Visit note: calibration lab of a vibration sensor maker

The lab tests accelerometers and velocity sensors for slow machines, and its shakers run out of stroke below a few hertz. It needs a long-stroke oscillating test rig: a table that carries one sensor back and forth in a straight, level sine. One rig a year, built and repaired in a small workshop with plain machines.

**Motion**
- 1,000 mm stroke, end to end, at any frequency from 0.2 to 2 Hz, with a 0.5 kg sensor.
- At 2 Hz and full stroke: 10 s in every 30 s. At 1 Hz and below: hours on end.
- From 100 Hz up, less than a third of the drive's own vibration may reach the sensor.

**Sensor**
- Their adapters have M3 holes on a 10 mm grid and are up to 60 mm square.
- The sensors need a 4 mA constant-current feed by coaxial lead.
- The rig must report the table's true motion beside the sensor's signal. At 0.2 Hz that is only 0.08 g.

**Place**
- A smooth bench, 1,600 x 800 mm, with a shelf 500 mm above it. Everything but the mains lead stays within that space.
- No holes in the bench, and the rig must not creep along it.
- Two people lift it on: 35 kg at most, all told.
- Dry room. No oil on open running surfaces, because sensors lie about.
- One 230 V socket, with 400 W to spare on average.

**Safety**
- An emergency stop to IEC 60204-1 that brings the table to rest within 0.2 s from full speed.
- If the power fails at full speed, the rig itself must catch the moving parts. Damage to wearing parts is acceptable then.
- The lab puts its own screen round the bench.

---

## What 2 Hz over a metre means

The amplitude is 0.5 m, so peak speed is 0.5 x 2π x 2 = 6.3 m/s and peak acceleration 79 m/s², or 8 g. The 0.5 kg sensor alone pushes with 39 N, and every further moving kilogram costs 79 N. So the shuttle must be light, and whatever can stand still should.

## Moving the table

| Option | At the brief's limits | Verdict |
|---|---|---|
| Crank, 500 mm throw | sweeps a 1,000 mm circle; the bench is 800 deep, the shelf 500 up | too big |
| Ball screw, 20 mm lead | 6.3 / 0.02 = 315 turns/s, 18,900 rpm | too fast |
| Linear motor | 1 kg of coil unit would add 79 N, and motor current would run through the moving cable | too heavy |
| Toothed belt and fixed servo | 70 mm a turn: 5,400 rpm | chosen |

The belt is AT5, 16 mm wide, with steel cords, on 14-tooth pulleys.

For guidance, two free 10 mm steel rods would sag about 1.8 mm at mid-span under the 12 N shuttle. A stock aluminium section with two 10 mm rails on continuous necks avoids that. Small recirculating-ball carriages are usually limited to 3 to 5 m/s and need grease, so four dry polymer liners run on the hard-anodised rails. The rear two float 0.3 mm sideways, so that rail spacing errors cannot jam them.

The length adds up from the stroke: 1,000 + 100 of shuttle + 2 x 3 clearance + 2 x 16 buffer = 1,138 mm of beam. An end housing of 37 mm at each end makes 1,212.

## Force against motor

About 1.64 kg moves: carriage 0.41, table and filter 0.35, sensor 0.5, and the rest belt, chain and rotating parts. 1.64 x 79 = 130 N; with friction about 155 N at the peaks and 94 N rms.

The pulley's pitch radius is 11.14 mm. A 200 W servo with a 40 mm flange gives 0.637 / 0.01114 = 57 N rated and 2.23 / 0.01114 = 200 N peak, and reaches 7 m/s at 6,000 rpm. For 10 s in 30 the rms falls to 94 x √(10/30) = 54 N.

A 60 mm motor could run at 2 Hz without pause. But the pulley axis lies 22.5 mm above the deck and that flange needs 30, so the whole axis would have to rise. The brief does not ask for it.

The motor stands behind the right-hand housing, where it adds no length. A 2.5 N m double disc coupling joins the shafts. Dowels in the deck line up housing and motor bracket. One bracket dowel sits in a slot, so it squares the bracket without fighting the other.

The belt is set to 220 N, above the motor's 200 N peak, so neither run goes slack. One belt end slides through 8 mm, drawn by a screw that is reached through the idler housing.

## Keeping belt noise from the sensor

A table bolted to the carriage would pass on every tooth of the belt. So it rides on two miniature ball rails, free by ±4 mm along the stroke, and is centred by springs of 16 N/mm. With 0.85 kg that gives √(16,000 / 0.85) / 2π = 22 Hz.

At 8 g the table pushes with 0.85 x 79 = 67 N. A linear spring would yield 67 / 16 = 4.2 mm and strike its stops. Repelling magnets stiffen as they close, and yield an estimated 3.4 mm. Four more magnets pass 0.5 mm above a copper vane and damp the motion at about 28 N s/m: Q is √(16,000 x 0.85) / 28 = 4.

The filter lets the table overshoot the carriage, so the motor's encoder cannot report its true motion. Seven MEMS accelerometers under the table top are to do so instead; the model has only their board yet. Averaging seven cuts random noise by √7 = 2.6, which helps at 0.08 g.

## Standing still on a smooth bench

A solid 14 mm plate of 1,420 x 400 weighs 21 kg and would bring the rig to about 37 kg. A 5 mm deck (7.7 kg) on a frame of 40 x 40 slotted section (7.5 kg) keeps it near 31.

The base without the panel weighs about 21 kg. On soft rubber, at a friction of 0.7, it holds 0.7 x 21 x 9.81 = 144 N. The shuttle, with its share of the chain, pushes back with 1.33 x 79 = 105 N.

## Stopping, and failing to stop

The button opens both channels of a safety relay. The drive brakes at once, and its torque is cut after 0.3 s (stop category 1). Braking at 8 g, reached in 50 ms, takes about 0.11 s plus reaction time.

Without power the shuttle coasts in with ½ x 1.64 x 6.28² = 32 J. A 16 mm polyurethane foam buffer takes it, backed by a steel plate screwed into the rail ends, so the blow bypasses the acetal housing. I estimate 11 mm of crush and 6 kN.

## Pieces and how they are made

At one rig a year nothing justifies a mould or die.

| Pieces | Material | Process and what it asks |
|---|---|---|
| Frame, beam | 6063-T6 | stock section, sawn; threads in the ends of beam and cross members |
| Deck, box lid | 6061-T6 | laser-cut; holes finished in a jig |
| Housings | acetal | milled; both bearing seats in one pass; the screws to the beam tighten on steel sleeves |
| Shafts | 303 stainless | turned; bearing seats ground |
| Carriage, bearing blocks, belt grips, table, filter frame, motor bracket, interface box | 6061-T6 | milled in few set-ups |
| Stop plates, bridge / yoke / vane | S355 / DC01 / copper | laser-cut flat |
| Buffers | polyurethane foam | laser-cut from sheet |
| Tow bracket | 5052-H32 | laser-cut, one bend |
| Switch risers | PLA | printed |
| Panel board and foot | MDF | routed |

Bought: servo and drive, belt, pulleys, 6000 bearings, coupling, liners, miniature rails, magnets, cable chain, switches, safety relay and panel units.

## Leads

A 28 mm radius cable chain carries the reference pairs and the sensor's coaxial lead. The interface box is to supply 4 mA and buffer the signal. The control panel, about 10 kg, stands free behind the base and is joined to it only by leads.

## Building and servicing

1. Frame, then deck with dowels and limit switches.
2. The axis is built aside: blocks, buffers, stop plates and housings go on the beam. The belt ends are clamped in the open, and the carriage plate covers them.
3. Axis onto the deck, foot clamps, coupling, motor.
4. Filter, table, chain, interface box, panel.

The belt is retensioned with nothing undone.

## Against the brief

| Target | Verdict |
|---|---|
| 1,000 mm, 0.2 to 2 Hz, 0.5 kg | met by calculation: 155 of 200 N, 6.3 of 7 m/s |
| 10 s in 30 at 2 Hz; hours at 1 Hz | 1 Hz met by calculation: about 34 of 57 N rms; 2 Hz not shown: 54 rests on assumed friction, to be measured before the motor is ordered |
| Under a third from 100 Hz | to be tested; a one-mass sum gives 0.07 loaded, 0.19 empty |
| Straight, level sine | not shown: the liners have 0.2 mm of play and the pads do not adjust; tilt and rocking along the stroke must be measured, the pads shimmed, and closer-fitting liners used if the table rocks too much |
| M3 grid, 60 mm adapters | met: 100 x 74 table; screws may enter 4.5 mm |
| 4 mA feed, true motion | not in the model yet: boards, plugs and leads are drawn, but the circuits must still be designed and the accelerometers chosen, then tested at 0.08 g |
| 1,600 x 800, 500 high | met with the 16 mm buffers: 1,420 x 693, 408 high; to be checked again with longer ones |
| No creep, no bench holes | no holes: the base stands on rubber pads; 144 against 105 N, friction to be tested |
| 35 kg | about 31 kg before the buffers grow; to be weighed |
| No oil on open surfaces | met: the long rails run dry; the filter's small ball rails need grease, but its frame encloses them |
| 230 V, 400 W average | to be tested: during a 2 Hz run, braking 129 W, friction 100 W and 24 V supply 60 W leave 111 W for losses |
| Emergency stop to IEC 60204-1, in 0.2 s | category 1, subject to a risk assessment still to be done; time to be tested, 0.15 s expected |
| Catch after power failure | not met: the blow may tear the table off its rails (last section); to be tested after the change |
| One a year, plain machines | partly met: sawing, milling and turning are plain work; laser cutting, grinding, printing, anodising and circuit boards may have to come from outside, and the workshop must say which; for repair, belt, bearings and liners are stock parts |

Trade-offs, some of them still open:
- At 2 Hz and full stroke the motor cannot run continuously.
- The limit switches lie inside the stroke and serve homing. After homing the encoder limits the travel. Only the buffers catch an overrun, at some 370 g, and the belt must be checked afterwards. For the table's rails that is too much, as the last section shows.
- A ramped quick stop uses an estimated 3.8 of the filter's 4 mm. An unramped one strikes the pads. So thin a margin must be measured at full payload, and the ramp lengthened if the table touches.
- 200 W is more than most 40 mm servos give, so the choice of motors is narrow and supply must be confirmed first.
- Near 22 Hz the filter amplifies about fourfold.
- The magnets' stray field may disturb moving-coil sensors, which the lab tests too. It must be measured at the table top; if it is too strong, the magnets need a steel screen.

## A table that could fly off at the buffers

At 370 g the table and sensor push with 0.85 x 370 x 9.81 = 3.1 kN. Their centre lies more than 10 mm above the filter's stops, so over 31 N m tips the two miniature runners, which are rated for about 10 together. The foam buffers must be longer and also softer, since more of the same foam would still hit too hard. Their length has to be worked out from what the runners hold under the lab's tallest sensor, and beam and belt grow with it, at a cost in deck space and weight.

The model that follows still has the 16 mm buffers, and it must not be released for building until they are replaced.

design.py (build123d, millimetres) builds the pieces and their assembly, and ends with product, the parts list, where each made piece names the folder of its shop programs. Its other words: bodies: what moves as one, the first standing still; joins: how the copies of a body hold; joints: a tree, each at 0 in the pose drawn; holds_by: the pair that keeps a setting, or hand, or load; stops: copies that meet at the end of a range; loops: pins that close a linkage; couples: gears, screws, belts and cables; cables: drawn only; order: each copy with the way it comes from, and how far; show: about six seconds of the product at work; beside: lies by the product; limp: a chain's hinge; carries: the load of its use; yearly: how many are made in a year; spec: the ratings, loads, sizes and flows of such a product; drives: what moves each axis; tools: tool points with their payload. Part 1 of 4:

FILE: design.py
"""Oscillating beam rig: a servo and a toothed belt swing a sensor table through 1000 mm at 0.2 to 2 Hz."""

import math

from build123d import *


UP, DOWN, RIGHT, LEFT, BACK, FRONT = (0, 0, 1), (0, 0, -1), (1, 0, 0), (-1, 0, 0), (0, 1, 0), (0, -1, 0)
SIDES = (1, -1)
STANDS, HANGS = (Align.CENTER, Align.CENTER, Align.MIN), (Align.CENTER, Align.CENTER, Align.MAX)
PITCH = {2: 0.4, 2.5: 0.45, 3: 0.5, 4: 0.7, 5: 0.8, 6: 1, 8: 1.25}  # ISO 261 coarse
CLEARANCE = {2: 2.4, 2.5: 2.7, 3: 3.4, 4: 4.5, 5: 5.5, 6: 6.6}
SOCKET = {2: (3.8, 1.5), 3: (5.5, 2.5), 4: (7, 3), 5: (8.5, 4)}  # ISO 4762: head, key
BUTTON = {2.5: (4.7, 1.4, 1.5), 3: (5.7, 1.65, 2), 4: (7.6, 2.2, 2.5), 8: (14, 4.4, 5)}  # ISO 7380: head, height, key
SUNK_HEAD, SUNK_KEY = 2.24, {3: 2, 4: 2.5, 5: 3, 6: 4}  # ISO 10642
LEAD_IN, SHEET_CORNER = 0.5, 1
RIM_BREAK = 0.3  # on sawn and laser-cut edges that a hand meets
TAP_RUN_OUT = 3  # pitches drilled beyond a blind thread


def corners(x, y):
    return [(i * x, j * y) for i in SIDES for j in SIDES]


def around(at, offsets):
    return [(at[0] + x, at[1] + y) for x, y in offsets]


# Base: a deck on a frame of 40 x 40 section with slot 8
PROFILE, PROFILE_CORNER, PROFILE_CORE, PROFILE_VOID = 40, 4, 6.8, 5.5
SLOT_OPEN, SLOT_LIP, SLOT_DEPTH, SLOT_WIDE, SLOT_FLOOR = 8.2, 4.5, 12.2, 20, 9
DECK_L, DECK_W, DECK_T, DECK_Y, DECK_CORNER = 1420, 400, 5, 59, 2
BASE_PAD = (100, 30, 2)  # soft rubber: at a friction of 0.7 the 21 kg base holds 144 N against the shuttle's 105 N
FRAME_Z, FRAME_TOP = BASE_PAD[2] + PROFILE / 2, BASE_PAD[2] + PROFILE
DECK_Z = FRAME_TOP + DECK_T
FRAME_X = (DECK_L - PROFILE) / 2
FRAME_YS = [DECK_Y - s * (DECK_W - PROFILE) / 2 for s in SIDES]
CROSS_L, CROSS_THREAD, KEY_HOLE = DECK_W - 2 * PROFILE, 20, 7
DECK_PITCH, END_SCREW_PITCH = 300, 200
RAIL_NUTS = [(i * DECK_PITCH, y) for y in FRAME_YS for i in range(-2, 3)]
CROSS_NUTS = [(x, DECK_Y + y) for x, y in corners(FRAME_X, END_SCREW_PITCH / 2)]
BASE_PADS = [(i * DECK_PITCH, y) for y in FRAME_YS for i in (-2, 0, 2)]
SPARE_HOLES = [(x, 88) for x in (-494, 50, 388)]
LEAD_HOLE, LEAD_MOUTH, LEAD_HOLES = 20, 22, [(500, -58), (-500, -58), (490, 180)]
DECK_EARTH = (310, 208)

# Beam: cut from a stock double-rail section, rails 10 at 40 centres; heights from the deck
STROKE, SHUTTLE_X = 1000, -270
BEAM_L, BEAM_W, BEAM_H = 1138, 44, 22.5
RAIL_D, RAIL_Y, RAIL_H, NECK_W, NECK_L, NECK_ANGLE = 10, 20, 31, 4, 12, 60
FLANGE_H, GROOVE_H, GROOVE_DEPTH = 5.5, 4.5, 4
BELT_WAY, SIDE_VOID, UNDER_RECESS = (19, 12, 14), (7, 7, 15.5, 16), (15, 5)
PORT_Y, PORT_H, PORT_THREAD, RAIL_THREAD = 13, 5, 13, 18
CLAMP_L, CLAMP_W, CLAMP_H, CLAMP_LIP, CLAMP_GAP = 40, 20, 7, (7, 4), 0.2
CLAMP_HEEL, CLAMP_RELIEF = 4, 0.5  # the clamp bears on its heel and its lip only
CLAMP_Y = BEAM_W / 2 + CLAMP_GAP + CLAMP_W / 2
FOOT_CLAMPS = [((i + 0.5) * DECK_PITCH, -s * CLAMP_Y) for s in SIDES for i in range(-2, 2)]

# End housings
HOUSING_L, HOUSING_W, HOUSING_H = 37, 74, 45
AXIS_H = HOUSING_H / 2
PULLEY_X, AXIS_Z, RAIL_Z = (BEAM_L + HOUSING_L) / 2, DECK_Z + AXIS_H, DECK_Z + RAIL_H
SHAFT_D, BEARING_D, BEARING_W = 10, 26, 8  # bearing 6000
PULLEY_L, PULLEY_FACE, PULLEY_FLANGE, PULLEY_HUB = 24, 17.5, 25, 14.4
SEAT = PULLEY_L / 2 + BEARING_W
SEAT_D, END_FLOAT = SHAFT_D + 0.01, 0.2  # ground m6; the cap leaves the bearings unclamped
RELIEF_D, RELIEF_DEPTH, BELT_MOUTH, MOUTH_R = 22.5, 5, (21, 28), 5.5
PORT_BORE, PORT_BORE_DEPTH, DRIVER_HOLE = 7.5, 8, 5
# Each black end block has a seam, between its housing and a buffer of microcellular polyurethane, 0.6 g/cm3
# The carriage meets 1000 mm2 of buffer, 3 past the stroke: a shuttle that coasts in with 32 J sinks about 11 mm, at about 6 kN.
BUFFER_L, BUFFER_PLAY, BUFFER_WINDOW = 16, 0.2, (19, 40.5)
# A steel plate behind it, screwed into the ends of both rails in line with the blow, keeps that force off the housing.
STOP_PLATE, STOP_PLATE_R, STOP_PLATE_PLAY = (70, 43, 4), 3, 0.1
SLEEVE_D, SLEEVE_BORE, SLEEVE_PLAY = 6, 4.3, 0.05  # the housing screws tighten on steel sleeves, not on the acetal
SLEEVE_L = HOUSING_L - STOP_PLATE[2] - PORT_BORE_DEPTH
CAP_D, CAP_T, CAP_HOLE, CAP_CIRCLE, CAP_THREAD = 41, 3, 14, 33, 8
SPIGOT_D, SPIGOT_L = BEARING_D - 0.1, HOUSING_W / 2 - SEAT - END_FLOAT
CAP_SCREWS = [(0, s * CAP_CIRCLE / 2) for s in SIDES]
COLLAR_D, SHAFT_START, IDLER_END, STUB_START, STUB_END = 13, -24, 32, 54, 67
CENTRE_DEPTH = 2.5  # 60 degree centre hole
CLIP_GROOVE, CLIP_SLOT, CLIP_T = 9.6, 1.1, 1  # DIN 471 10 x 1
KEY, KEY_L, KEY_SUNK, KEY_PROUD = 3, 10, 1.8, 1.4  # DIN 6885 A 3 x 3
STUB_KEY = (STUB_START + STUB_END) / 2

# Belt AT5 on 14 teeth: 70 mm a turn
BELT_PITCH, BELT_W, TEETH, BELT_LAND, BELT_BACK = 5, 16, 14, 10.5, 12
TOOTH_TIP, TOOTH_ROOT, TOOTH_H, GROOVE_SUNK = 2.5, 3.6, 1.2, 1.3
FEED = BELT_PITCH * TEETH
PITCH_R = FEED / (2 * math.pi)

# Motor: 40 mm servo flange, pilot 30, two M4 on a 46 circle, shaft 8
MOTOR_W, MOTOR_L, ENCODER_L, MOTOR_PILOT, MOTOR_CIRCLE, MOTOR_SHAFT, MOTOR_SHAFT_L = 40, 76, 20, 30, 46, 8, 25
MOTOR_Y, MOTOR_FLANGE, MOTOR_EAR = 108, 12, 5
STACK_FROM, STACK_TO = 8 - MOTOR_L, -10
MOTOR_SCREWS = [(s * MOTOR_CIRCLE / 2 * math.cos(math.pi / 4),) * 2 for s in SIDES]
BRACKET_W, BRACKET_H, BRACKET_T, BRACKET_FOOT, BRACKET_FOOT_H, BRACKET_SCREW, BRACKET_ROOT = 44, 44, 10, 80, 7, 32, 3.5
COUPLING_D, COUPLING_L, COUPLING_HUB = 32, 41, 13
# Dowels in the deck line the drive housing up with the motor bracket within 0.1; both bores lie AXIS_H above milled soles.
DOWEL_D, DOWEL_L, DOWEL_DEPTH, DOWEL_FIT = 4, 12, 7.5, 0.02  # tight in the deck, free in housing and bracket
HOUSING_DOWELS, BRACKET_DOWEL = [(10, 28), (10, -28)], 11
DOWEL_SLOT = 5  # the bracket's left dowel places it; the right one lies in a slot and only squares it
DECK_DOWELS = around((PULLEY_X, 0), HOUSING_DOWELS + [(s * BRACKET_DOWEL, MOTOR_Y - BRACKET_T / 2) for s in SIDES])

# Carriage
CARRIAGE_L, CARRIAGE_W, CARRIAGE_T = 100, 75, 6
BLOCK_L, BLOCK_IN, BLOCK_ABOVE, BLOCK_BELOW, BLOCK_OPEN = 29, 9.5, 9, 7.5, 7
BLOCK_X, BLOCK_OUT = (CARRIAGE_L - BLOCK_L) / 2, CARRIAGE_W / 2 - RAIL_Y
LINER_D, LINER_PLAY, PIP_D, PIP_H = 12, 0.2, 3, 0.7
LINER_FLOAT = 0.3  # either way in the rear liners, for the extrusion's tolerance
BLOCK_HOLES, BLOCK_THREAD = [(8, 11), (-8, 11)], 11
BLOCK_SCREWS = [(x + u, y + math.copysign(v, y)) for x, y in corners(BLOCK_X, RAIL_Y) for u, v in BLOCK_HOLES]
CARRIAGE_Z = RAIL_Z + BLOCK_ABOVE
CARRIAGE_TOP = CARRIAGE_Z + CARRIAGE_T
GRIP_X = -BELT_PITCH / 2  # where the belt's ends meet
GRIP_FROM, GRIP_STEP, GRIP_TO, GRIP_WIDE, GRIP_NARROW, GRIP_ROOT, GRIP_TEETH = 2, 17.5, 34, 27, 19, 2.5, 6
GRIP_T, GRIP_GROOVE, GRIP_SCREW = 6.5, (3.7, 1.3), (13.5, 10.5)
GRIP_TAIL = 33  # the clamp's last land ends short of the belt's next tooth
ANCHOR_W, ANCHOR_T, TENSION_H, TENSION_HOLE, TENSION_THREAD = 30, CARRIAGE_Z - AXIS_Z - BELT_BACK, 3, 3.2, 14
TAKE_UP = 8  # one tooth, the belt's 2 mm of stretch, and 1 to spare
BOSS, BOSS_D, BOSS_PLAY, BOSS_SLIDE = (6.5, 6.5), 5, 0.03, 0.1  # each anchor hangs in the plate by two bosses
BOSS_BORE, BOSS_FLOOR, WASHER_T, KEY_WAY = 7.5, 2, 0.5, (20, 7, 1)
PLATE_WINDOWS, PLATE_WINDOW_R = [(10, 44, (s * 41, 0)) for s in SIDES], 3.5

# Low-pass filter: 16 N/mm of magnetic spring under 0.85 kg gives a corner at 22 Hz
TABLE_L, TABLE_W, TABLE_H, TABLE_CORNER, TABLE_TOP = 100, 74, 13, 3, 4.5
FILTER_TRAVEL, FILTER_GAP, FILTER_HZ = 4, 0.5, 22  # 8 g with the full payload takes 3.4 of the travel, a quick stop 3.8
GUIDE_L, GUIDE_Y, GUIDE_H, GUIDE_PITCH, GUIDE_SEAT, RUNNER_HOLES = 45, 25, 8, 15, 2.5, corners(6.5, 6)  # size 7 rail
GUIDE_SCREWS = [(i * GUIDE_PITCH, s * GUIDE_Y) for s in SIDES for i in (-1, 0, 1)]
RUNNER_SCREWS = [(x, s * GUIDE_Y + y) for s in SIDES for x, y in RUNNER_HOLES]
# Each pair repels. The inner face of each fixed magnet has the same pole as the underside of the nearest damper magnet
MAGNET_L, MAGNET_W, MAGNET_H, MAGNET_GAP = 40, 6, 10, 5
BAR_X, BAR_W, BAR_L, BAR_H, BAR_CHANNEL, BAR_HOLES = 30, 8, 57, 7.5, (40.2, 4), [(0, 24), (0, -24)]
PAD_D, PAD_T, PAD_SUNK = 6, 1.5, 0.7  # squeezed flush, the stop pads still keep the magnets 0.2 apart
BAR_PADS = [(BAR_W / 2, s * 24.5, BAR_H / 2) for s in SIDES]
BAR_SCREWS = [(s * (BAR_X + x), y) for s in SIDES for x, y in BAR_HOLES]
FIXED_MAGNET_X = BAR_X + BAR_W / 2 - BAR_CHANNEL[1] + MAGNET_W / 2
MOVING_MAGNET_X = FIXED_MAGNET_X + MAGNET_W + MAGNET_GAP
WINDOW, WINDOW_R = (2 * (BAR_X + PAD_T - PAD_SUNK + FILTER_TRAVEL) + BAR_W, 61.6), 2.2
MAGNET_BAY, RUNNER_BAY = (2 * MOVING_MAGNET_X + MAGNET_W, MAGNET_L + 2 * WINDOW_R), (35, 68)
BRIDGE_L, BRIDGE_T, BRIDGE_NOSE, BRIDGE_SEAT, BRIDGE_SCREWS = 54, 2, 2, 54.4, corners(22, 34)
BRIDGE_WAIST = (12, 43, 2)  # keeps the steel out of the fixed magnets' pull
VANE, VANE_R, VANE_SCREWS = (50, 32, 2.5), 3.5, corners(20, 11)
YOKE_T, YOKE_SUNK, YOKE_PLAY = 2.5, 1.5, 0.2
YOKE_POCKET = (VANE[0] + 2 * YOKE_PLAY, VANE[1] + 2 * YOKE_PLAY)
DAMPER, DAMPERS = (10, 30, 4), [((i - 1.5) * 10.5, 0) for i in range(4)]  # alternating poles give 28 N s/m: Q is 4 loaded and 2.7 empty
BRIDGE_Z = CARRIAGE_TOP + GUIDE_H
TABLE_Z = BRIDGE_Z + BRIDGE_T
FILTER_H = TABLE_Z - CARRIAGE_TOP - FILTER_GAP
TABLE_SCREWS, TABLE_BORE, TABLE_BORE_DEPTH = corners(43.5, 30), 9.5, 5
HATCH_X, HATCH, TABLE_SLOT, GRID_PITCH = -37, (17, 15, 3), (55, 2.5), 10
GRID = [(i * GRID_PITCH, j * GRID_PITCH) for i in range(-4, 5) for j in range(-3, 4) if abs(i * j) < 12 and not (i < -2 and abs(j) < 2)]
TABLE_POCKETS, POCKET_R, LEAD_X, LEAD_NOTCH = [(94, 47), (74, 67)], 3, 28, (10, 8.5)
BOARD_T, REFERENCE_BOARD, REFERENCE_HOLES, POST_D, POST_H, POST_THREAD = 1.6, (86, 44), corners(35, 15), 6, 3.5, 5
REFERENCE_Z = TABLE_Z + TABLE_H - TABLE_TOP - POST_H - BOARD_T
REFERENCE_PLUG = (LEAD_X - 2, 18.5)
GROMMET, GROMMET_EYE = (LEAD_NOTCH[0], 6.5, 3), (5.6, 2.6)  # grips two 3 mm leads
GROMMET_Z = TABLE_Z + LEAD_NOTCH[1] - GROMMET[1] / 2
SENSOR_SOCKET, SOCKET_L, SOCKET_WALL = (TABLE_SCREWS[0][0], TABLE_W / 2, 4), 12, 5
SOCKET_OUT = 5  # a 6.4 mm SMB plug clears the table by 1.8

# Cable chain
LINKS, LINK_PITCH, LINK_H, LINK_W, LINK_BORE, CHAIN_R, LINK_BEND = 37, 20, 15, 16.5, 10, 28, 42
CHAIN_Y, CHAIN_START, CHAIN_END = 53, 40, -42
CHAIN_LOW = DECK_Z + LINK_H / 2
CHAIN_HIGH = CHAIN_LOW + 2 * CHAIN_R
CHAIN_HOLES, TIES = (10, 19), (31, 36)
TOW_X, TOW_W, TOW_T, TOW_OUT, TOW_DOWN, TOW_PITCH = -27.5, 25, 3, 24, 18, 16
TOW_Z = CHAIN_HIGH - LINK_H / 2
TOW_DROP = TOW_Z - CARRIAGE_Z - CARRIAGE_T / 2

# Limit switches and stop station
SWITCH_X, SWITCH_Y, SWITCH_W, SWITCH_L, SWITCH_SEAT = 533, -58, 16.5, 38.5, 9.5
RISER, SWITCH_HOLES = (22, 39, 21), [(5, -11), (-5, -11)]
SWITCH_SCREWS = [(s * SWITCH_X + x, SWITCH_Y + y) for s in SIDES for x, y in SWITCH_HOLES]
# Each switch is slid to 1.25 mm from the front bearing blocks (it senses aluminium to 1.6), and opens 17 mm before the stroke's end.
# They limit the travel until the drive has homed on them; then its encoder limits it, and they prove that the belt has not jumped.
SWITCH_SLOT, SWITCH_NUT = (8, 4), (22, 12, DECK_T)
STOP_AT, STOP_W, STOP_BASE, STOP_H, STOP_WALL, STOP_COLLAR, STOP_TRAVEL = (641, -6), 64, 8, 44, 2.5, 12, 4
STOP_HOLES = [(20, 24), (-20, -24)]
STOP_SCREWS = [(STOP_AT[0] + x, STOP_AT[1] + y) for x, y in STOP_HOLES]

# Interface box and the two small boards
BOX_AT, BOX, BOX_CORNER, BOX_WALL, LID_T, LID_SCREWS = (14, 171, DECK_Z), (90, 116, 30), 4, 3, 4, corners(40, 53)
BOX_POCKET_R, BOX_POST, INTERFACE_BOARD, INTERFACE_HOLES = 16, (8, 7), (60, 84), corners(24, 36)
PORT_Z, DSUB_Y, DSUB_CUT, DSUB_PITCH, DSUB_GRIP = 18, -26, (20, 11.5, 2.2), 25, 0.04  # D-sub shell E, IEC 60807-3
JACK_THREAD, JACK_PITCH, JACK_H, JACK_STUD = 2.845, 0.635, 6, 4  # jack posts, 4-40 UNC
BNC_THREAD, BNC_PITCH, BNC_PORTS = 9.525, 0.794, [(1, 29), (1, 4), (-1, 19)]  # 3/8-32 UNEF: side, y
INTERFACE_PLUGS, HEADER_H = [(20, -24), (-20, -22), (20, 25), (20, 4), (-20, 19)], 10
LIMIT_BOARD, LIMIT_PLACE, LIMIT_FEET = (68, 56), (372, 177, -20), corners(18, 22)
LIMIT_TERMINALS = [(27, 10, 90), (27, -10, 90), (-27, 10, -90), (-27, -10, -90)]
TAP_BOARD, TAP_PLACE, TAP_FEET, TAP_TERMINAL, TAP_PLUG = (44, 48), (251, 171, -42), corners(16, 19), (15, -2, 90), (-8, 4)
FOOT_D, FOOT_H, TERMINAL_PITCH = 8, 3, 5.08

# What lies at the ends of leads: x, y and angle on the deck; x, y, z on the bench
COUPLER_PLACE, NETWORK_PLACE, SERVICE_PLACE = (440, 186, 0), (468, 196, 180), (615, -136, 148)
SENSOR_PLACES = [(-448, 176, -108), (-468, 136, -80)]
MAINS_COUPLER_AT, MAINS_PLUG_AT = (550, 425, 0), (800, -200, 0)
FLAG_W, FLAG_T = 10, 0.4
FLAGS = {  # by the lead's diameter: the flag's length, and each one's place, the lead's way there, and its own
    3: (16, [((-529, 143, 58), (17, -36, -5), (1, 0, 0.3)), ((-500, 197, 61), (-40, 21, 5), (0, -1, -0.4))]),
    5: (40, [((662, -52, 92), (33, 68, 50), (-1, -0.3, 0)), ((668, 46, 98), (-74, 4, 10), (0, -1, 0.3))]),
    7: (12, [((653, -113, 72), (-37, 53, 28), (-1, -1, 0))])}

# Control panel; places on it are (x, height above the bench)
PANEL_X, PANEL_Y, PANEL_W, PANEL_H, MDF, FOOT_DEPTH = 168, 442, 600, 390, 18, 200
PANEL_Z = MDF + PANEL_H / 2
ANGLE_LEG, ANGLE_W, ANGLE_T, ANGLE_X, ANGLE_SCREWS, ANGLE_EYE = 90, 40, 2.5, 275, (40, 72), (56, 11)
REAR_ANGLE_X = ANGLE_X - 10  # so that its screws miss the front ones
ANGLE_CORNER, ANGLE_HOLE, ANGLE_NAILS = 5, 5, [(13, 20), (-13, 35), (13, 50), (-13, 66), (13, 82)]
FOOT_Y = PANEL_Y - ANGLE_LEG + FOOT_DEPTH / 2
SHEET_AT, SHEET_W, SHEET_H, SHEET_T = (159, 249), 490, 250, 2
SHEET_Y = PANEL_Y - SHEET_T
SCREW_D, SCREW_HOLE, PILOT, PILOT_DEPTH = 4.2, 4.5, 3, 15  # ST4.2 pan-head screws
RESISTOR_AT, RESISTOR_HOLES = (62, 339), [(-17.5, 18.5), (17.5, -18.5)]
FILTER_AT, FILTER_HOLES = (194, 343), [(52, 0), (-52, 0)]
DRIVE_AT, DRIVE_W, DRIVE_H, DRIVE_D, DRIVE_COVER, DRIVE_HOLES = (267, 216), 68, 178, 152, 16, corners(39.5, 83)
NETWORK_JACK, FEEDBACK_SOCKET, EARTH_AT = (24, DRIVE_H / 2 - 10, 122), (21, -68), (290, 312)
# On the M4 stud the first nut holds the sheet, the second the incoming earth alone, and the third the four bonding wires.
NUT_H, TAG_T, TAG_L, TAG_ANGLES, DRIVE_EARTH = 3.2, 0.8, 17, (54, 18, 90, 126, 162), (-12, DRIVE_H / 2 - 2, 124)
EARTH_TIER = WASHER_T + NUT_H + TAG_T
EARTH_WASHERS = [0, EARTH_TIER, 2 * EARTH_TIER + 3 * TAG_T]
EARTH_TAGS = list(zip([EARTH_TIER - TAG_T] + [2 * EARTH_TIER + k * TAG_T for k in range(-1, 3)], TAG_ANGLES))
HAT_W, HAT_H, HAT_T = 35, 7.5, 1  # EN 60715 top-hat rail
LONG_HAT, SHORT_HAT = ((47, 199), 248, 117), ((359, 325), 82, 30)  # middle, length, screws from the middle
SAFETY_HAT = ((355, 205), *SHORT_HAT[1:])
RELAY_X, RESET_X, BRAKE_FUSE_X, SAFETY_STOPS = 333.5, 349.5, 363, (318, 376)
BREAKER_X, BREAKER_STOP_X, SUPPLY_X, FUSE_X, LIVE_X, TERMINAL_W = 375, 352.5, 65, -12, 132, 5.2
BLACK_X, RED_X, BLUE_X, RAIL_TERMINALS, END_STOPS = -50, -4, 138, 7, (-58, 35, 124, 151)
TRUNK_W, TRUNK_D, TRUNK_WALL, TRUNK_PITCH, TRUNK_SLOT = 24, 35, 1.5, 16, (12, 8)
UPPER_TRUNK, SIDE_TRUNK, LOWER_TRUNK = ((45, 280), 272, 104), ((193, 188), 208, 48), ((175, 72), 480, 200)


def screws_of(length, upright=False):
    at, _, half = length
    return around(at, [(0, s * half) if upright else (s * half, 0) for s in SIDES])


SHEET_FIXINGS = [  # places, and the thickness that each screw holds on the sheet
    (around(SHEET_AT, corners(SHEET_W / 2 - 20, SHEET_H / 2 - 17)), 0),
    (around(RESISTOR_AT, RESISTOR_HOLES), 3), (around(FILTER_AT, FILTER_HOLES), 1), (around(DRIVE_AT, DRIVE_HOLES), 2),
    (screws_of(LONG_HAT) + screws_of(SHORT_HAT) + screws_of(SAFETY_HAT), HAT_T), (screws_of(UPPER_TRUNK) + screws_of(SIDE_TRUNK, True), TRUNK_WALL)]
SHEET_HOLES = [(x - SHEET_AT[0], z - SHEET_AT[1]) for places, _ in SHEET_FIXINGS for x, z in places]
SHEET_EARTH = (EARTH_AT[0] - SHEET_AT[0], EARTH_AT[1] - SHEET_AT[1])
ANGLE_FIXINGS, REAR_FIXINGS = [[(PANEL_X + s * x, d) for s in SIDES for d in ANGLE_SCREWS] for x in (ANGLE_X, REAR_ANGLE_X)]
FOOT_FIXINGS = [(x, PANEL_Y - d) for x, d in ANGLE_FIXINGS] + [(x, PANEL_Y + MDF + d) for x, d in REAR_FIXINGS]
REAR_PILOTS = around((-PANEL_X, MDF - PANEL_Z), REAR_FIXINGS)
BOARD_PILOTS = around((-PANEL_X, -PANEL_Z), around(SHEET_AT, SHEET_HOLES) + screws_of(LOWER_TRUNK) + around((0, MDF), ANGLE_FIXINGS))
BOARD_EARTH, EARTH_RELIEF = (EARTH_AT[0] - PANEL_X, EARTH_AT[1] - PANEL_Z), (10, 4)  # for the stud's head
CORD_D, CORD_CLAMP_AT, CORD_CLAMP_T, CORD_HOLES = 7, (375, 385), 3, [(0, 11), (0, -11)]
CORD_SCREWS = around(CORD_CLAMP_AT, CORD_HOLES)
FOOT_PILOTS = around((-PANEL_X, -FOOT_Y), FOOT_FIXINGS + CORD_SCREWS)


# ---------------------------------------------------------------- Features

def level(points, z):
    return [(x, y, z) for x, y in points]


def facing(points, out):
    return Locations(*[Plane(origin=p, z_dir=out) for p in points])


def block(x0, x1, y0, y1, z0, z1, mode=Mode.ADD):
    with Locations(((x0 + x1) / 2, (y0 + y1) / 2, (z0 + z1) / 2)):
        Box(abs(x1 - x0), abs(y1 - y0), abs(z1 - z0), mode=mode)


def studs(points, out, d, length):
    with facing(points, out):
        Cylinder(d / 2, length, align=STANDS)


def holes(points, out, d, depth):
    """Holes into a face that looks toward out."""
    with facing(points, out):
        Cylinder(d / 2, depth, align=HANGS, mode=Mode.SUBTRACT)


def sinks(points, out, d, mouth):
    """90 degree countersinks or lead-ins on holes of diameter d."""
    with facing(points, out):
        Cone(d / 2, mouth / 2, (mouth - d) / 2, align=HANGS, mode=Mode.SUBTRACT)


def sunk_holes(points, out, m, depth):
    holes(points, out, CLEARANCE[m], depth)
    sinks(points, out, CLEARANCE[m], SUNK_HEAD * m)


def blind_threads(points, out, m, depth):
    holes(points, out, m, depth)
    holes(points, out, m - PITCH[m], depth + TAP_RUN_OUT * PITCH[m])


def dowel_holes(points, out):
    holes(points, out, DOWEL_D + DOWEL_FIT, DOWEL_DEPTH)
    holes(points, out, DOWEL_D - 0.2, DOWEL_DEPTH + 0.5)


def turned(*outline):
    """A half section of (radius, z) corners, to revolve about z."""
    with BuildSketch(Plane.XZ) as half:
        Polygon(*outline, align=None)
    return half.sketch


def rounded(length, width, r, z=0, at=(0, 0)):
    with BuildSketch(Plane.XY.offset(z)) as outline:
        with Locations(at):
            RectangleRounded(length, width, r)
    return outline.sketch


# ---------------------------------------------------------------- Base

def frame_section():
    face, lip, floor = PROFILE / 2, PROFILE / 2 - SLOT_LIP, PROFILE / 2 - SLOT_DEPTH
    half = [(face, SLOT_OPEN / 2), (lip, SLOT_OPEN / 2), (lip, SLOT_WIDE / 2),
            (floor + (SLOT_WIDE - SLOT_FLOOR) / 2, SLOT_WIDE / 2), (floor, SLOT_FLOOR / 2)]
    with BuildSketch(Plane.YZ) as section:
        RectangleRounded(PROFILE, PROFILE, PROFILE_CORNER)
        with PolarLocations(0, 4):
            Polygon(*half, *[(u, -v) for u, v in half[::-1]], align=None, mode=Mode.SUBTRACT)
        with GridLocations(PROFILE - 10, PROFILE - 10, 2, 2):
            RectangleRounded(PROFILE_VOID, PROFILE_VOID, 1.5, mode=Mode.SUBTRACT)
        Circle(PROFILE_CORE / 2, mode=Mode.SUBTRACT)
    return section.sketch


def make_frame_rail():
    with BuildPart() as rail:
        extrude(frame_section(), amount=DECK_L / 2, both=True)
        rims = [edge for end in rail.faces().filter_by(Axis.X) for edge in end.outer_wire().edges()]
        chamfer([edge for edge in rims if max(abs(edge.center().Y), abs(edge.center().Z)) > (PROFILE - PROFILE_CORNER) / 2], RIM_BREAK)
        holes([(s * FRAME_X, PROFILE / 2, 0) for s in SIDES], BACK, KEY_HOLE, PROFILE)
    return rail.part


def make_cross_member():
    with BuildPart() as member:
        extrude(frame_section(), amount=CROSS_L / 2, both=True)
        for s in SIDES:
            holes([(s * CROSS_L / 2, 0, 0)], (s, 0, 0), 8, CROSS_THREAD)
    return member.part


DECK_THREADS = {
    5: FOOT_CLAMPS + [(PULLEY_X + s * BRACKET_SCREW, MOTOR_Y - BRACKET_T / 2) for s in SIDES],
    4: STOP_SCREWS + [DECK_EARTH],
    3: [(CHAIN_START + x, CHAIN_Y) for x in CHAIN_HOLES]}


def make_deck():
    with BuildPart() as deck:
        extrude(rounded(DECK_L, DECK_W, DECK_CORNER, at=(0, DECK_Y)), amount=DECK_T)
        chamfer(deck.faces().filter_by(Axis.Z).edges(), RIM_BREAK)
        holes(level(LEAD_HOLES, DECK_T), UP, LEAD_HOLE, DECK_T)
        for z, out in ((DECK_T, UP), (0, DOWN)):
            sinks(level(LEAD_HOLES, z), out, LEAD_HOLE, LEAD_MOUTH)
        with BuildSketch(), Locations(*SWITCH_SCREWS):
            SlotOverall(*SWITCH_SLOT, rotation=90)
        extrude(amount=DECK_T, mode=Mode.SUBTRACT)
        sunk_holes(level(RAIL_NUTS + CROSS_NUTS, DECK_T), UP, 6, DECK_T)
        sunk_holes(level(SPARE_HOLES, DECK_T), UP, 4, DECK_T)
        holes(level(DECK_DOWELS, DECK_T), UP, DOWEL_D - DOWEL_FIT, DECK_T)
        for m, places in DECK_THREADS.items():
            holes(level(places, DECK_T), UP, m, DECK_T)
    return deck.part


def make_base_pad():
    with BuildPart() as pad:
        extrude(rounded(*BASE_PAD[:2], DECK_CORNER), amount=BASE_PAD[2])
    return pad.part


def make_slot_nut():
    with BuildPart() as nut:
        block(-8, 14, -6.75, 6.75, -6.4, 0)
        chamfer(nut.edges().filter_by(Axis.X).group_by(Axis.Z)[0], 2.4)
        block(-8, 14, -3.9, 3.9, 0, 1.2)
        holes([(0, 0, 1.2)], UP, 6, 8)
    return nut.part


# ---------------------------------------------------------------- Beam and belt drive

def beam_section():
    with BuildSketch(Plane.YZ) as section:
        Rectangle(BEAM_W, BEAM_H, align=(Align.CENTER, Align.MIN))
        chamfer(section.vertices().group_by(Axis.Y)[-1], 3)
        for s in SIDES:
            with Locations((s * RAIL_Y, RAIL_H)):
                Circle(RAIL_D / 2)
                Rectangle(NECK_W, NECK_L, rotation=s * (NECK_ANGLE - 90), align=(Align.CENTER, Align.MAX))
            with Locations((s * BEAM_W / 2, FLANGE_H + GROOVE_H / 2)):
                Rectangle(2 * GROOVE_DEPTH, GROOVE_H, mode=Mode.SUBTRACT)
            with Locations((s * SIDE_VOID[2], SIDE_VOID[3])):
                RectangleRounded(*SIDE_VOID[:2], 2, mode=Mode.SUBTRACT)
        with Locations((0, BELT_WAY[2])):
            RectangleRounded(*BELT_WAY[:2], 1.5, mode=Mode.SUBTRACT)
        RectangleRounded(UNDER_RECESS[0], 2 * UNDER_RECESS[1], 1.5, mode=Mode.SUBTRACT)
    return section.sketch


def make_beam():
    with BuildPart() as beam:
        extrude(beam_section(), amount=BEAM_L / 2, both=True)
        for end in SIDES:
            blind_threads([(end * BEAM_L / 2, s * PORT_Y, PORT_H) for s in SIDES], (end, 0, 0), 4, PORT_THREAD)
            blind_threads([(end * BEAM_L / 2, s * RAIL_Y, RAIL_H) for s in SIDES], (end, 0, 0), 5, RAIL_THREAD)
    return beam.part


def make_foot_clamp():
    lip_w, lip_h = CLAMP_LIP
    with BuildPart() as clamp:
        Box(CLAMP_L, CLAMP_W, CLAMP_H, align=STANDS)
        with Locations((0, CLAMP_W / 2, FLANGE_H)):
            Box(CLAMP_L, lip_w, lip_h, align=STANDS)
        block(-CLAMP_L, CLAMP_L, CLAMP_HEEL - CLAMP_W / 2, CLAMP_W, 0, CLAMP_RELIEF, Mode.SUBTRACT)
        holes([(0, 0, CLAMP_H)], UP, CLEARANCE[5], CLAMP_H)
    return clamp.part


def on_end(x, y, height):
    """A pair of places on an end of a housing."""
    return [(x, s * y, height - AXIS_H) for s in SIDES]


def end_housing():
    inner, mouth, (width, height, thickness) = -HOUSING_L / 2, [(0, HOUSING_W / 2, 0)], STOP_PLATE
    with BuildPart() as housing:
        Box(HOUSING_L, HOUSING_W, HOUSING_H)
        fillet(housing.edges().filter_by(Axis.Z).group_by(Axis.X)[-1], 1)
        holes(mouth, BACK, BEARING_D, HOUSING_W / 2 + SEAT)
        holes(mouth, BACK, RELIEF_D, HOUSING_W / 2 + SEAT + RELIEF_DEPTH)
        sinks(mouth, BACK, BEARING_D, BEARING_D + 2 * LEAD_IN)
        with BuildSketch(Plane.YZ):
            RectangleRounded(*BELT_MOUTH, MOUTH_R)
        extrude(amount=inner, mode=Mode.SUBTRACT)
        with BuildSketch(Plane.YZ.offset(inner)), Locations((0, -AXIS_H)):  # pilot on the stop plate
            RectangleRounded(width + 2 * STOP_PLATE_PLAY, 2 * (height + LEAD_IN), STOP_PLATE_R + 2 * STOP_PLATE_PLAY)
        extrude(amount=thickness, mode=Mode.SUBTRACT)
        blind_threads([(x, HOUSING_W / 2, -z) for x, z in CAP_SCREWS], BACK, 3, CAP_THREAD)
        holes(on_end(-inner, PORT_Y, PORT_H), RIGHT, SLEEVE_D, HOUSING_L)
        holes(on_end(-inner, PORT_Y, PORT_H), RIGHT, PORT_BORE, PORT_BORE_DEPTH)
    return housing.part


def make_drive_housing():
    plain = end_housing()
    with BuildPart() as housing:
        add(plain)
        dowel_holes(level(HOUSING_DOWELS, -AXIS_H), DOWN)
    return housing.part


def make_idler_housing():
    plain = end_housing()
    with BuildPart() as housing:
        mirror(plain, about=Plane.YZ)
        holes([(-HOUSING_L / 2, 0, BELT_BACK + TENSION_H)], LEFT, DRIVER_HOLE, HOUSING_L)  # a straight driver reaches the tension screw here
    return housing.part


def make_housing_sleeve():
    with BuildPart() as sleeve:
        Cylinder((SLEEVE_D - SLEEVE_PLAY) / 2, SLEEVE_L, align=STANDS)
        Hole(SLEEVE_BORE / 2)
    return sleeve.part


RAIL_ENDS, PORT_ENDS = [(s * RAIL_Y, RAIL_H) for s in SIDES], [(s * PORT_Y, PORT_H) for s in SIDES]


def make_stop_plate():
    width, height, thickness = STOP_PLATE
    with BuildPart() as plate:
        with BuildSketch():
            with Locations((0, (height + LEAD_IN) / 2)):
                RectangleRounded(width, height - LEAD_IN, STOP_PLATE_R)
            with Locations((0, AXIS_H)):
                RectangleRounded(*BELT_MOUTH, MOUTH_R, mode=Mode.SUBTRACT)
            with Locations((0, AXIS_H + BELT_BACK)):
                SlotCenterToCenter(2 * TENSION_H, DRIVER_HOLE, rotation=90, mode=Mode.SUBTRACT)
        extrude(amount=thickness)
        sunk_holes(level(RAIL_ENDS, thickness), UP, 5, thickness)
        holes(level(PORT_ENDS, thickness), UP, SLEEVE_BORE, thickness)
    return plate.part


def make_bearing_cap():
    spigot = SPIGOT_D / 2
    with BuildPart() as cap:
        revolve(turned((CAP_HOLE / 2, CAP_T), (CAP_HOLE / 2, 0), (RELIEF_D / 2, 0), (RELIEF_D / 2, -SPIGOT_L), (spigot - LEAD_IN, -SPIGOT_L),
                       (spigot, LEAD_IN - SPIGOT_L), (spigot, 0), (CAP_D / 2, 0), (CAP_D / 2, CAP_T)), Axis.Z)
        sunk_holes(level(CAP_SCREWS, CAP_T), UP, 3, CAP_T)
    return cap.part


def pulley_shaft(tail, keys):
    r = SEAT_D / 2
    with BuildPart() as shaft:
        revolve(turned((0, SHAFT_START + CENTRE_DEPTH), (CENTRE_DEPTH * math.tan(math.pi / 6), SHAFT_START),
                       (r - LEAD_IN, SHAFT_START), (r, SHAFT_START + LEAD_IN), (r, -SEAT - CLIP_SLOT),
                       (CLIP_GROOVE / 2, -SEAT - CLIP_SLOT), (CLIP_GROOVE / 2, -SEAT), (r, -SEAT), (r, SEAT), (COLLAR_D / 2, SEAT), *tail), Axis.Z)
        with BuildSketch(Plane.YZ.offset(SHAFT_D / 2 - KEY_SUNK)):
            with Locations(*[(0, z) for z in keys]):
                SlotOverall(KEY_L, KEY, rotation=90)
        extrude(amount=KEY, mode=Mode.SUBTRACT)
    return shaft.part


def make_drive_shaft():
    r = SHAFT_D / 2
    return pulley_shaft([(COLLAR_D / 2, STUB_START), (r, STUB_START), (r, STUB_END - LEAD_IN), (r - LEAD_IN, STUB_END), (0, STUB_END)], [0, STUB_KEY])


def make_idler_shaft():
    r = COLLAR_D / 2
    return pulley_shaft([(r, IDLER_END - LEAD_IN), (r - LEAD_IN, IDLER_END), (0, IDLER_END)], [0])


def make_key():
    with BuildPart() as key:
        with BuildSketch():
            SlotOverall(KEY_L, KEY)
        extrude(amount=KEY)
    return key.part


def make_circlip():
    with BuildPart() as clip:
        with BuildSketch():
            with Locations((0, 0.4)):
                Circle(6.2)
            with Locations((0, -5.5)):
                RectangleRounded(8.4, 4.4, 1)
            Circle(CLIP_GROOVE / 2, mode=Mode.SUBTRACT)
            Rectangle(2.4, 10, align=(Align.CENTER, Align.MAX), mode=Mode.SUBTRACT)
            with Locations((2.7, -6), (-2.7, -6)):
                Circle(0.75, mode=Mode.SUBTRACT)
        extrude(amount=CLIP_T)
    return clip.part


def make_bearing_inner():
    with BuildPart() as ring:
        Cylinder(7.3, BEARING_W, align=STANDS)
        Hole(SHAFT_D / 2)
    return ring.part


def make_bearing_outer():
    r, w = BEARING_D / 2, BEARING_W
    with BuildPart() as ring:  # with its balls and sunk seals
        revolve(turned((7.35, 0.5), (10.8, 0.5), (10.8, 0), (r - 0.3, 0), (r, 0.3), (r, w - 0.3), (r - 0.3, w), (10.8, w), (10.8, w - 0.5), (7.35, w - 0.5)), Axis.Z)
    return ring.part


def make_pulley():
    root = BELT_LAND - GROOVE_SUNK
    with BuildPart() as pulley:
        with BuildSketch():
            Circle(BELT_LAND)
            with PolarLocations(0, TEETH, start_angle=90):
                Polygon((root, -1.15), (BELT_LAND, -1.85), (BELT_LAND, 1.85), (root, 1.15), align=None, mode=Mode.SUBTRACT)
        extrude(amount=PULLEY_FACE / 2, both=True)
        for s in SIDES:
            studs([(0, 0, s * PULLEY_FACE / 2)], (0, 0, s), PULLEY_FLANGE, 1)
        Cylinder(PULLEY_HUB / 2, PULLEY_L)
        Hole(SHAFT_D / 2)
        block(0, SHAFT_D / 2 + KEY_PROUD, -KEY / 2, KEY / 2, -PULLEY_L, PULLEY_L, Mode.SUBTRACT)
    return pulley.part


def belt_point(s, r):
    """The point s along the pitch line from the top of the idler, at radius r on the pulleys."""
    run, half = 2 * PULLEY_X, 2 * PULLEY_X + FEED / 2
    way, s = (1 if s % (2 * half) < half else -1), s % half
    turn = max(s - run, 0) / PITCH_R
    return way * (min(s, run) - PULLEY_X + r * math.sin(turn)), way * r * math.cos(turn)


def make_belt():
    """With the carriage at the idler end, it is tensioned until the 1056 mm upper run sounds 30 Hz: 220 N, above the drive's peak."""
    land, tip = BELT_LAND + 0.02, BELT_LAND - TOOTH_H
    tooth = [(-TOOTH_ROOT / 2, land), (-TOOTH_TIP / 2, tip), (TOOTH_TIP / 2, tip), (TOOTH_ROOT / 2, land)]
    count = round((4 * PULLEY_X + FEED) / BELT_PITCH)
    inside = Face(Wire.make_polygon([belt_point(k * BELT_PITCH + u, r) for k in range(count) for u, r in tooth][::-1]))
    with BuildPart() as belt:
        with BuildSketch():
            SlotCenterToCenter(2 * PULLEY_X, 2 * BELT_BACK)
            add(inside, mode=Mode.SUBTRACT)
        extrude(amount=BELT_W / 2, both=True)
    return belt.part


def buffer_outline():
    """Threads over the beam's end, and leaves a way for the belt and the tension screw's driver."""
    with BuildSketch() as outline:
        Rectangle(HOUSING_W, HOUSING_H, align=(Align.CENTER, Align.MIN))
        for size in ((BEAM_W + 2 * BUFFER_PLAY, BEAM_H + BUFFER_PLAY), BUFFER_WINDOW):
            Rectangle(*size, align=(Align.CENTER, Align.MIN), mode=Mode.SUBTRACT)
        for s in SIDES:
            with Locations((s * RAIL_Y, RAIL_H)):
                Circle(RAIL_D / 2 + BUFFER_PLAY, mode=Mode.SUBTRACT)
                Rectangle(NECK_W + 2 * BUFFER_PLAY, NECK_L, rotation=s * (NECK_ANGLE - 90), align=(Align.CENTER, Align.MAX), mode=Mode.SUBTRACT)
    return outline.sketch


def make_buffer():
    with BuildPart() as buffer:
        extrude(buffer_outline(), amount=BUFFER_L)
    return buffer.part


# ---------------------------------------------------------------- Motor

BRACKET_SLOT, BRACKET_HOLE = [(s * BRACKET_DOWEL, -AXIS_H, BRACKET_T / 2) for s in SIDES]


def make_motor_bracket():
    with BuildPart() as bracket:
        with BuildSketch() as outline:
            with Locations((0, -AXIS_H)):
                Rectangle(BRACKET_W, BRACKET_H, align=(Align.CENTER, Align.MIN))
                Rectangle(BRACKET_FOOT, BRACKET_FOOT_H, align=(Align.CENTER, Align.MIN))
            fillet([v for v in outline.vertices() if abs(v.X) < BRACKET_SCREW and v.Y > -AXIS_H + 1], BRACKET_ROOT)
        extrude(amount=BRACKET_T)
        holes([(0, 0, 0)], DOWN, MOTOR_PILOT, BRACKET_T)
        sinks([(0, 0, 0)], DOWN, MOTOR_PILOT, MOTOR_PILOT + 2 * LEAD_IN)
        holes(level(MOTOR_SCREWS, 0), DOWN, 4, BRACKET_T)
        holes([(s * BRACKET_SCREW, BRACKET_FOOT_H - AXIS_H, BRACKET_T / 2) for s in SIDES], BACK, CLEARANCE[5], BRACKET_FOOT_H)
        dowel_holes([BRACKET_HOLE], FRONT)
        with BuildSketch(Plane(BRACKET_SLOT, x_dir=RIGHT, z_dir=FRONT)):
            SlotOverall(DOWEL_SLOT, DOWEL_D + DOWEL_FIT)
        extrude(amount=-DOWEL_DEPTH, mode=Mode.SUBTRACT)
        chamfer(bracket.edges(Select.LAST).group_by(Axis.Y)[0], LEAD_IN)
    return bracket.part


def motor_section(z):
    with BuildSketch(Plane.XY.offset(z)) as section:
        Rectangle(MOTOR_W, MOTOR_W)
        with GridLocations(MOTOR_W, MOTOR_W, 2, 2):  # flutes for the flange screws
            RectangleRounded(16, 16, 4, mode=Mode.SUBTRACT)
    return section.sketch


def motor_bore():
    return turned((0, -MOTOR_L), (4.05, -MOTOR_L), (4.05, STACK_FROM), (9.4, STACK_FROM), (9.4, STACK_TO), (4.05, STACK_TO), (4.05, 3), (0, 3))


def make_motor_flange():
    with BuildPart() as flange:
        extrude(rounded(MOTOR_W, MOTOR_W, 3), amount=-MOTOR_EAR)
        extrude(motor_section(0), amount=-MOTOR_FLANGE)
        studs([(0, 0, 0)], UP, MOTOR_PILOT - 0.02, 2.5)
        revolve(motor_bore(), Axis.Z, mode=Mode.SUBTRACT)
        holes(level(MOTOR_SCREWS, 0), UP, 4.3, MOTOR_EAR)
    return flange.part


def make_motor_stator():
    with BuildPart() as stator:
        extrude(motor_section(-MOTOR_FLANGE), amount=MOTOR_FLANGE - MOTOR_L)
        revolve(motor_bore(), Axis.Z, mode=Mode.SUBTRACT)
    return stator.part


def make_motor_rotor():
    with BuildPart() as rotor:
        studs([(0, 0, -MOTOR_L - 8)], UP, MOTOR_SHAFT, MOTOR_L + 8 + MOTOR_SHAFT_L)
        chamfer(rotor.edges().sort_by(Axis.Z)[-1], LEAD_IN)
        studs([(0, 0, STACK_FROM + 0.2)], UP, 18, STACK_TO - STACK_FROM - 0.4)  # magnet drum
        studs([(0, 0, -MOTOR_L - 8)], UP, 24, 1.5)  # encoder disc
        block(0, MOTOR_SHAFT / 2 + KEY - KEY_SUNK, -KEY / 2, KEY / 2, MOTOR_SHAFT_L - KEY_L - 1, MOTOR_SHAFT_L - 1)
    return rotor.part


def make_motor_encoder():
    with BuildPart() as encoder:
        extrude(motor_section(-MOTOR_L), amount=-ENCODER_L)
        chamfer(encoder.edges().group_by(Axis.Z)[0], 1.5)
        holes([(0, 0, -MOTOR_L)], UP, 30, 14)
    return encoder.part


def make_motor_connector():
    with BuildPart() as connector:
        block(-64, -28, -20, 16, -64, -22)
        fillet(connector.edges(), 6)
        block(-30, -MOTOR_W / 2, -9, 9, -56, -32)
    return connector.part


def make_coupling():
    far = COUPLING_L - COUPLING_HUB
    with BuildPart() as coupling:
        studs([(0, 0, 0), (0, 0, far)], UP, COUPLING_D, COUPLING_HUB)
        studs([(0, 0, COUPLING_HUB + 3)], UP, COUPLING_D, far - COUPLING_HUB - 6)
        chamfer(coupling.edges().filter_by(GeomType.CIRCLE), LEAD_IN)
        studs([(0, 0, COUPLING_HUB + 1.2), (0, 0, far - 1.8)], UP, COUPLING_D - 2, 0.6)  # disc packs
        studs(level(corners(8.5, 8.5), COUPLING_HUB), UP, 5.5, far - COUPLING_HUB)
        holes([(0, 0, far)], UP, 13, far - COUPLING_HUB)
        for z, d in ((0, SHAFT_D), (far, MOTOR_SHAFT)):  # keyed clamp hubs
            holes([(0, 0, z)], DOWN, d, COUPLING_HUB)
            block(0, d / 2 + KEY_PROUD, -KEY / 2, KEY / 2, z, z + COUPLING_HUB, Mode.SUBTRACT)
            block(-COUPLING_D, 0, -0.5, 0.5, z, z + COUPLING_HUB, Mode.SUBTRACT)
            holes([(-10.5, 16, z + COUPLING_HUB / 2)], BACK, 6.2, 11)
            studs([(-10.5, -3, z + COUPLING_HUB / 2)], BACK, 3, 8)
            studs([(-10.5, 5, z + COUPLING_HUB / 2)], BACK, 5.5, 3)
    return coupling.part


# ---------------------------------------------------------------- Carriage

def neck_opening():
    with BuildSketch(Plane.YZ) as opening:
        Rectangle(BLOCK_OPEN, 15, rotation=NECK_ANGLE - 90, align=(Align.CENTER, Align.MAX))
    return opening.sketch


def make_bearing_block():
    with BuildPart() as part:
        block(-BLOCK_L / 2, BLOCK_L / 2, -BLOCK_IN, BLOCK_OUT, -BLOCK_BELOW, BLOCK_ABOVE)
        holes([(BLOCK_L / 2, 0, 0)], RIGHT, LINER_D, BLOCK_L)
        for s in SIDES:
            sinks([(s * BLOCK_L / 2, 0, 0)], (s, 0, 0), LINER_D, LINER_D + 2 * LEAD_IN)
        extrude(neck_opening(), amount=BLOCK_L, both=True, mode=Mode.SUBTRACT)
        blind_threads(level(BLOCK_HOLES, BLOCK_ABOVE), UP, 4, BLOCK_THREAD)
        holes([(0, 0, BLOCK_ABOVE)], UP, PIP_D, BLOCK_ABOVE)
    return part.part


def liner(sideways):
    """Squeezed to go in. Its pip springs into the block's hole, and the rail then keeps it there."""
    bore = RAIL_D + LINER_PLAY
    with BuildPart() as shell:
        studs([(-BLOCK_L / 2, 0, 0)], RIGHT, LINER_D, BLOCK_L)
        studs([(0, 0, 0)], UP, PIP_D - 0.1, LINER_D / 2 + PIP_H)
        with BuildSketch(Plane.YZ):
            if sideways:
                SlotCenterToCenter(2 * sideways, bore)
            else:
                Circle(bore / 2)
        extrude(amount=BLOCK_L, both=True, mode=Mode.SUBTRACT)
        for s in SIDES:
            sinks([(s * BLOCK_L / 2, 0, 0)], (s, 0, 0), RAIL_D, RAIL_D + 2 * LEAD_IN)
        extrude(neck_opening(), amount=BLOCK_L, both=True, mode=Mode.SUBTRACT)
    return shell.part


def make_liner():
    return liner(0)


def make_floating_liner():
    return liner(LINER_FLOAT)


TOW_SCREWS = [(TOW_X + s * TOW_PITCH / 2, CARRIAGE_W / 2, CARRIAGE_T / 2) for s in SIDES]
BOSSES = around((GRIP_X, 0), corners(*BOSS))
SLIDING_BOSSES, FIXED_BOSSES = BOSSES[:2], BOSSES[2:]

def make_carriage_plate():
    with BuildPart() as plate:
        Box(CARRIAGE_L, CARRIAGE_W, CARRIAGE_T, align=STANDS)
        sunk_holes(level(BLOCK_SCREWS, CARRIAGE_T), UP, 4, CARRIAGE_T)
        extrude(rounded(*YOKE_POCKET, VANE_R, CARRIAGE_T), amount=-YOKE_SUNK, mode=Mode.SUBTRACT)
        holes(level(FIXED_BOSSES, CARRIAGE_T), UP, BOSS_D, CARRIAGE_T)
        holes(level(FIXED_BOSSES, CARRIAGE_T), UP, BOSS_BORE, CARRIAGE_T - BOSS_FLOOR)
        for width, floor in ((BOSS_D + 2 * BOSS_SLIDE, 0), (BOSS_BORE, BOSS_FLOOR)):  # the right belt end slides for tensioning
            with BuildSketch(Plane.XY.offset(floor)), Locations(*SLIDING_BOSSES):
                SlotCenterToCenter(TAKE_UP, width)
            extrude(amount=CARRIAGE_T, mode=Mode.SUBTRACT)
        holes(level(GUIDE_SCREWS, CARRIAGE_T), UP, 2, CARRIAGE_T)
        holes(level(BAR_SCREWS + VANE_SCREWS, CARRIAGE_T), UP, 3, CARRIAGE_T)
        blind_threads(TOW_SCREWS, BACK, 3, CAP_THREAD)
        for length, width, at in PLATE_WINDOWS:
            extrude(rounded(length, width, PLATE_WINDOW_R, at=at), amount=CARRIAGE_T, mode=Mode.SUBTRACT)
        extrude(rounded(2 * KEY_WAY[0], KEY_WAY[1], POCKET_R, at=(-CARRIAGE_L / 2, 0)), amount=KEY_WAY[2], mode=Mode.SUBTRACT)
    return plate.part


GRIP_HOLES, ANCHOR_BOSSES = corners(*GRIP_SCREW)[:2], corners(*BOSS)[:2]


def grip_outline(wide, end):
    """Wide between the bearing blocks, narrow beside them."""
    with BuildSketch() as outline:
        with Locations((GRIP_FROM, 0)):
            Rectangle(GRIP_STEP - GRIP_FROM, wide, align=(Align.MIN, Align.CENTER))
            Rectangle(end - GRIP_FROM, GRIP_NARROW, align=(Align.MIN, Align.CENTER))
        fillet(outline.vertices().group_by(Axis.X)[1].sort_by(Axis.Y)[1:3], GRIP_ROOT)
    return outline.sketch


def make_belt_clamp():
    with BuildPart() as clamp:
        extrude(grip_outline(GRIP_WIDE, GRIP_TAIL), amount=GRIP_T)
        with Locations(*[((k + 1) * BELT_PITCH, 0, GRIP_T) for k in range(GRIP_TEETH)]):
            Box(GRIP_GROOVE[0], GRIP_WIDE, GRIP_GROOVE[1], align=HANGS, mode=Mode.SUBTRACT)
        holes(level(GRIP_HOLES, GRIP_T), UP, 3, GRIP_T)
    return clamp.part


def belt_anchor(boss_height):
    with BuildPart() as anchor:
        extrude(grip_outline(ANCHOR_W, GRIP_TO), amount=ANCHOR_T)
        sunk_holes(level(GRIP_HOLES, ANCHOR_T), UP, 3, ANCHOR_T)
        studs(level(ANCHOR_BOSSES, ANCHOR_T), UP, BOSS_D - BOSS_PLAY, boss_height)
        holes(level(ANCHOR_BOSSES, 0), DOWN, 3, ANCHOR_T + boss_height)
    return anchor.part


def make_fixed_anchor():
    """Its bosses are short, so its screws clamp it to the plate. It passes the whole driving force on."""
    plain = belt_anchor(BOSS_FLOOR - 2 * BOSS_SLIDE)
    with BuildPart() as anchor:
        add(plain)
        holes([(GRIP_FROM, 0, TENSION_H)], LEFT, TENSION_HOLE, GRIP_TO)
    return anchor.part


def make_tension_anchor():
    """Its screws tighten on its bosses, so it stays free to slide: the belt is tensioned with nothing undone."""
    plain = belt_anchor(BOSS_FLOOR + BOSS_SLIDE)
    with BuildPart() as anchor:
        add(plain)
        blind_threads([(GRIP_FROM, 0, TENSION_H)], LEFT, 3, TENSION_THREAD)
    return anchor.part


# ---------------------------------------------------------------- Filter and sensor table

def guide_section(play):
    w, waist = 3.5 + play, 2.9 + play
    half = [(w, -play), (w, 2.2), (waist, 2.8), (waist, 3.3), (w, 3.8), (w, 4.8 + play)]
    with BuildSketch(Plane.YZ) as section:
        Polygon(*half, *[(-y, z) for y, z in half[::-1]], align=None)
    return section.sketch


def make_guide_rail():
    with BuildPart() as rail:
        extrude(guide_section(0), amount=GUIDE_L / 2, both=True)
        with Locations((0, 0, 4.8)), GridLocations(GUIDE_PITCH, 1, 3, 1):
            CounterBoreHole(1.2, 2.1, 4.8 - GUIDE_SEAT)
    return rail.part


def make_guide_runner():
    with BuildPart() as runner:
        block(-10.9, 10.9, -8.5, 8.5, 1.5, GUIDE_H)
        block(-15.4, 15.4, -8.2, 8.2, 1.5, GUIDE_H - 0.3)
        extrude(guide_section(0.05), amount=GUIDE_L / 2, both=True, mode=Mode.SUBTRACT)
        holes(level(RUNNER_HOLES, GUIDE_H), UP, 2, 2.5)
    return runner.part


def make_magnet_bar():
    width, depth = BAR_CHANNEL
    with BuildPart() as bar:
        Box(BAR_W, BAR_L, BAR_H, align=STANDS)
        block(BAR_W / 2 - depth, BAR_W, -width / 2, width / 2, 0, BAR_H, Mode.SUBTRACT)
        sunk_holes(level(BAR_HOLES, BAR_H), UP, 3, BAR_H)
        holes(BAR_PADS, RIGHT, PAD_D + 0.1, PAD_SUNK)
    return bar.part


def make_filter_pad():
    with BuildPart() as pad:
        Cone(PAD_D / 2 - 0.5, PAD_D / 2, PAD_T, align=HANGS)
    return pad.part


def make_spring_magnet():
    with BuildPart() as magnet:
        Box(MAGNET_W, MAGNET_L, MAGNET_H, align=STANDS)
        chamfer(magnet.edges(), 0.3)
    return magnet.part


def make_damper_magnet():
    with BuildPart() as magnet:
        Box(*DAMPER, align=STANDS)
    return magnet.part


def make_damper_yoke():
    """Draws the magnets' flux through the vane."""
    with BuildPart() as yoke:
        extrude(rounded(*VANE[:2], VANE_R), amount=YOKE_T)
        holes(level(VANE_SCREWS, YOKE_T), UP, CLEARANCE[3], YOKE_T)
    return yoke.part


def make_damper_vane():
    length, width, thickness = VANE
    with BuildPart() as vane:
        extrude(rounded(length, width, VANE_R), amount=thickness)
        sunk_holes(level(VANE_SCREWS, thickness), UP, 3, thickness)
    return vane.part


def make_bridge():
    """Joins the two runners, and closes the damper magnets' flux."""
    with BuildPart() as bridge:
        extrude(rounded(BRIDGE_L, TABLE_W + BRIDGE_NOSE, SHEET_CORNER, at=(0, -BRIDGE_NOSE / 2)), amount=BRIDGE_T)
        holes(level(RUNNER_SCREWS, BRIDGE_T), UP, CLEARANCE[2], BRIDGE_T)
        holes(level(BRIDGE_SCREWS, BRIDGE_T), UP, CLEARANCE[3], BRIDGE_T)
        for s in SIDES:
            extrude(rounded(*BRIDGE_WAIST, at=(s * BRIDGE_L / 2, 0)), amount=BRIDGE_T, mode=Mode.SUBTRACT)
    return bridge.part


def make_filter_frame():
    with BuildPart() as frame:
        with BuildSketch():
            RectangleRounded(TABLE_L, TABLE_W, TABLE_CORNER)
            for opening in (WINDOW, MAGNET_BAY, RUNNER_BAY):
                RectangleRounded(*opening, WINDOW_R, mode=Mode.SUBTRACT)
        extrude(amount=FILTER_H)
        with Locations((0, 0, FILTER_H)):
            Box(BRIDGE_SEAT, TABLE_W, BRIDGE_T, align=HANGS, mode=Mode.SUBTRACT)
        holes(level(TABLE_SCREWS, FILTER_H), UP, 5, FILTER_H)
        holes(level(BRIDGE_SCREWS, FILTER_H), UP, 3, FILTER_H)
    return frame.part
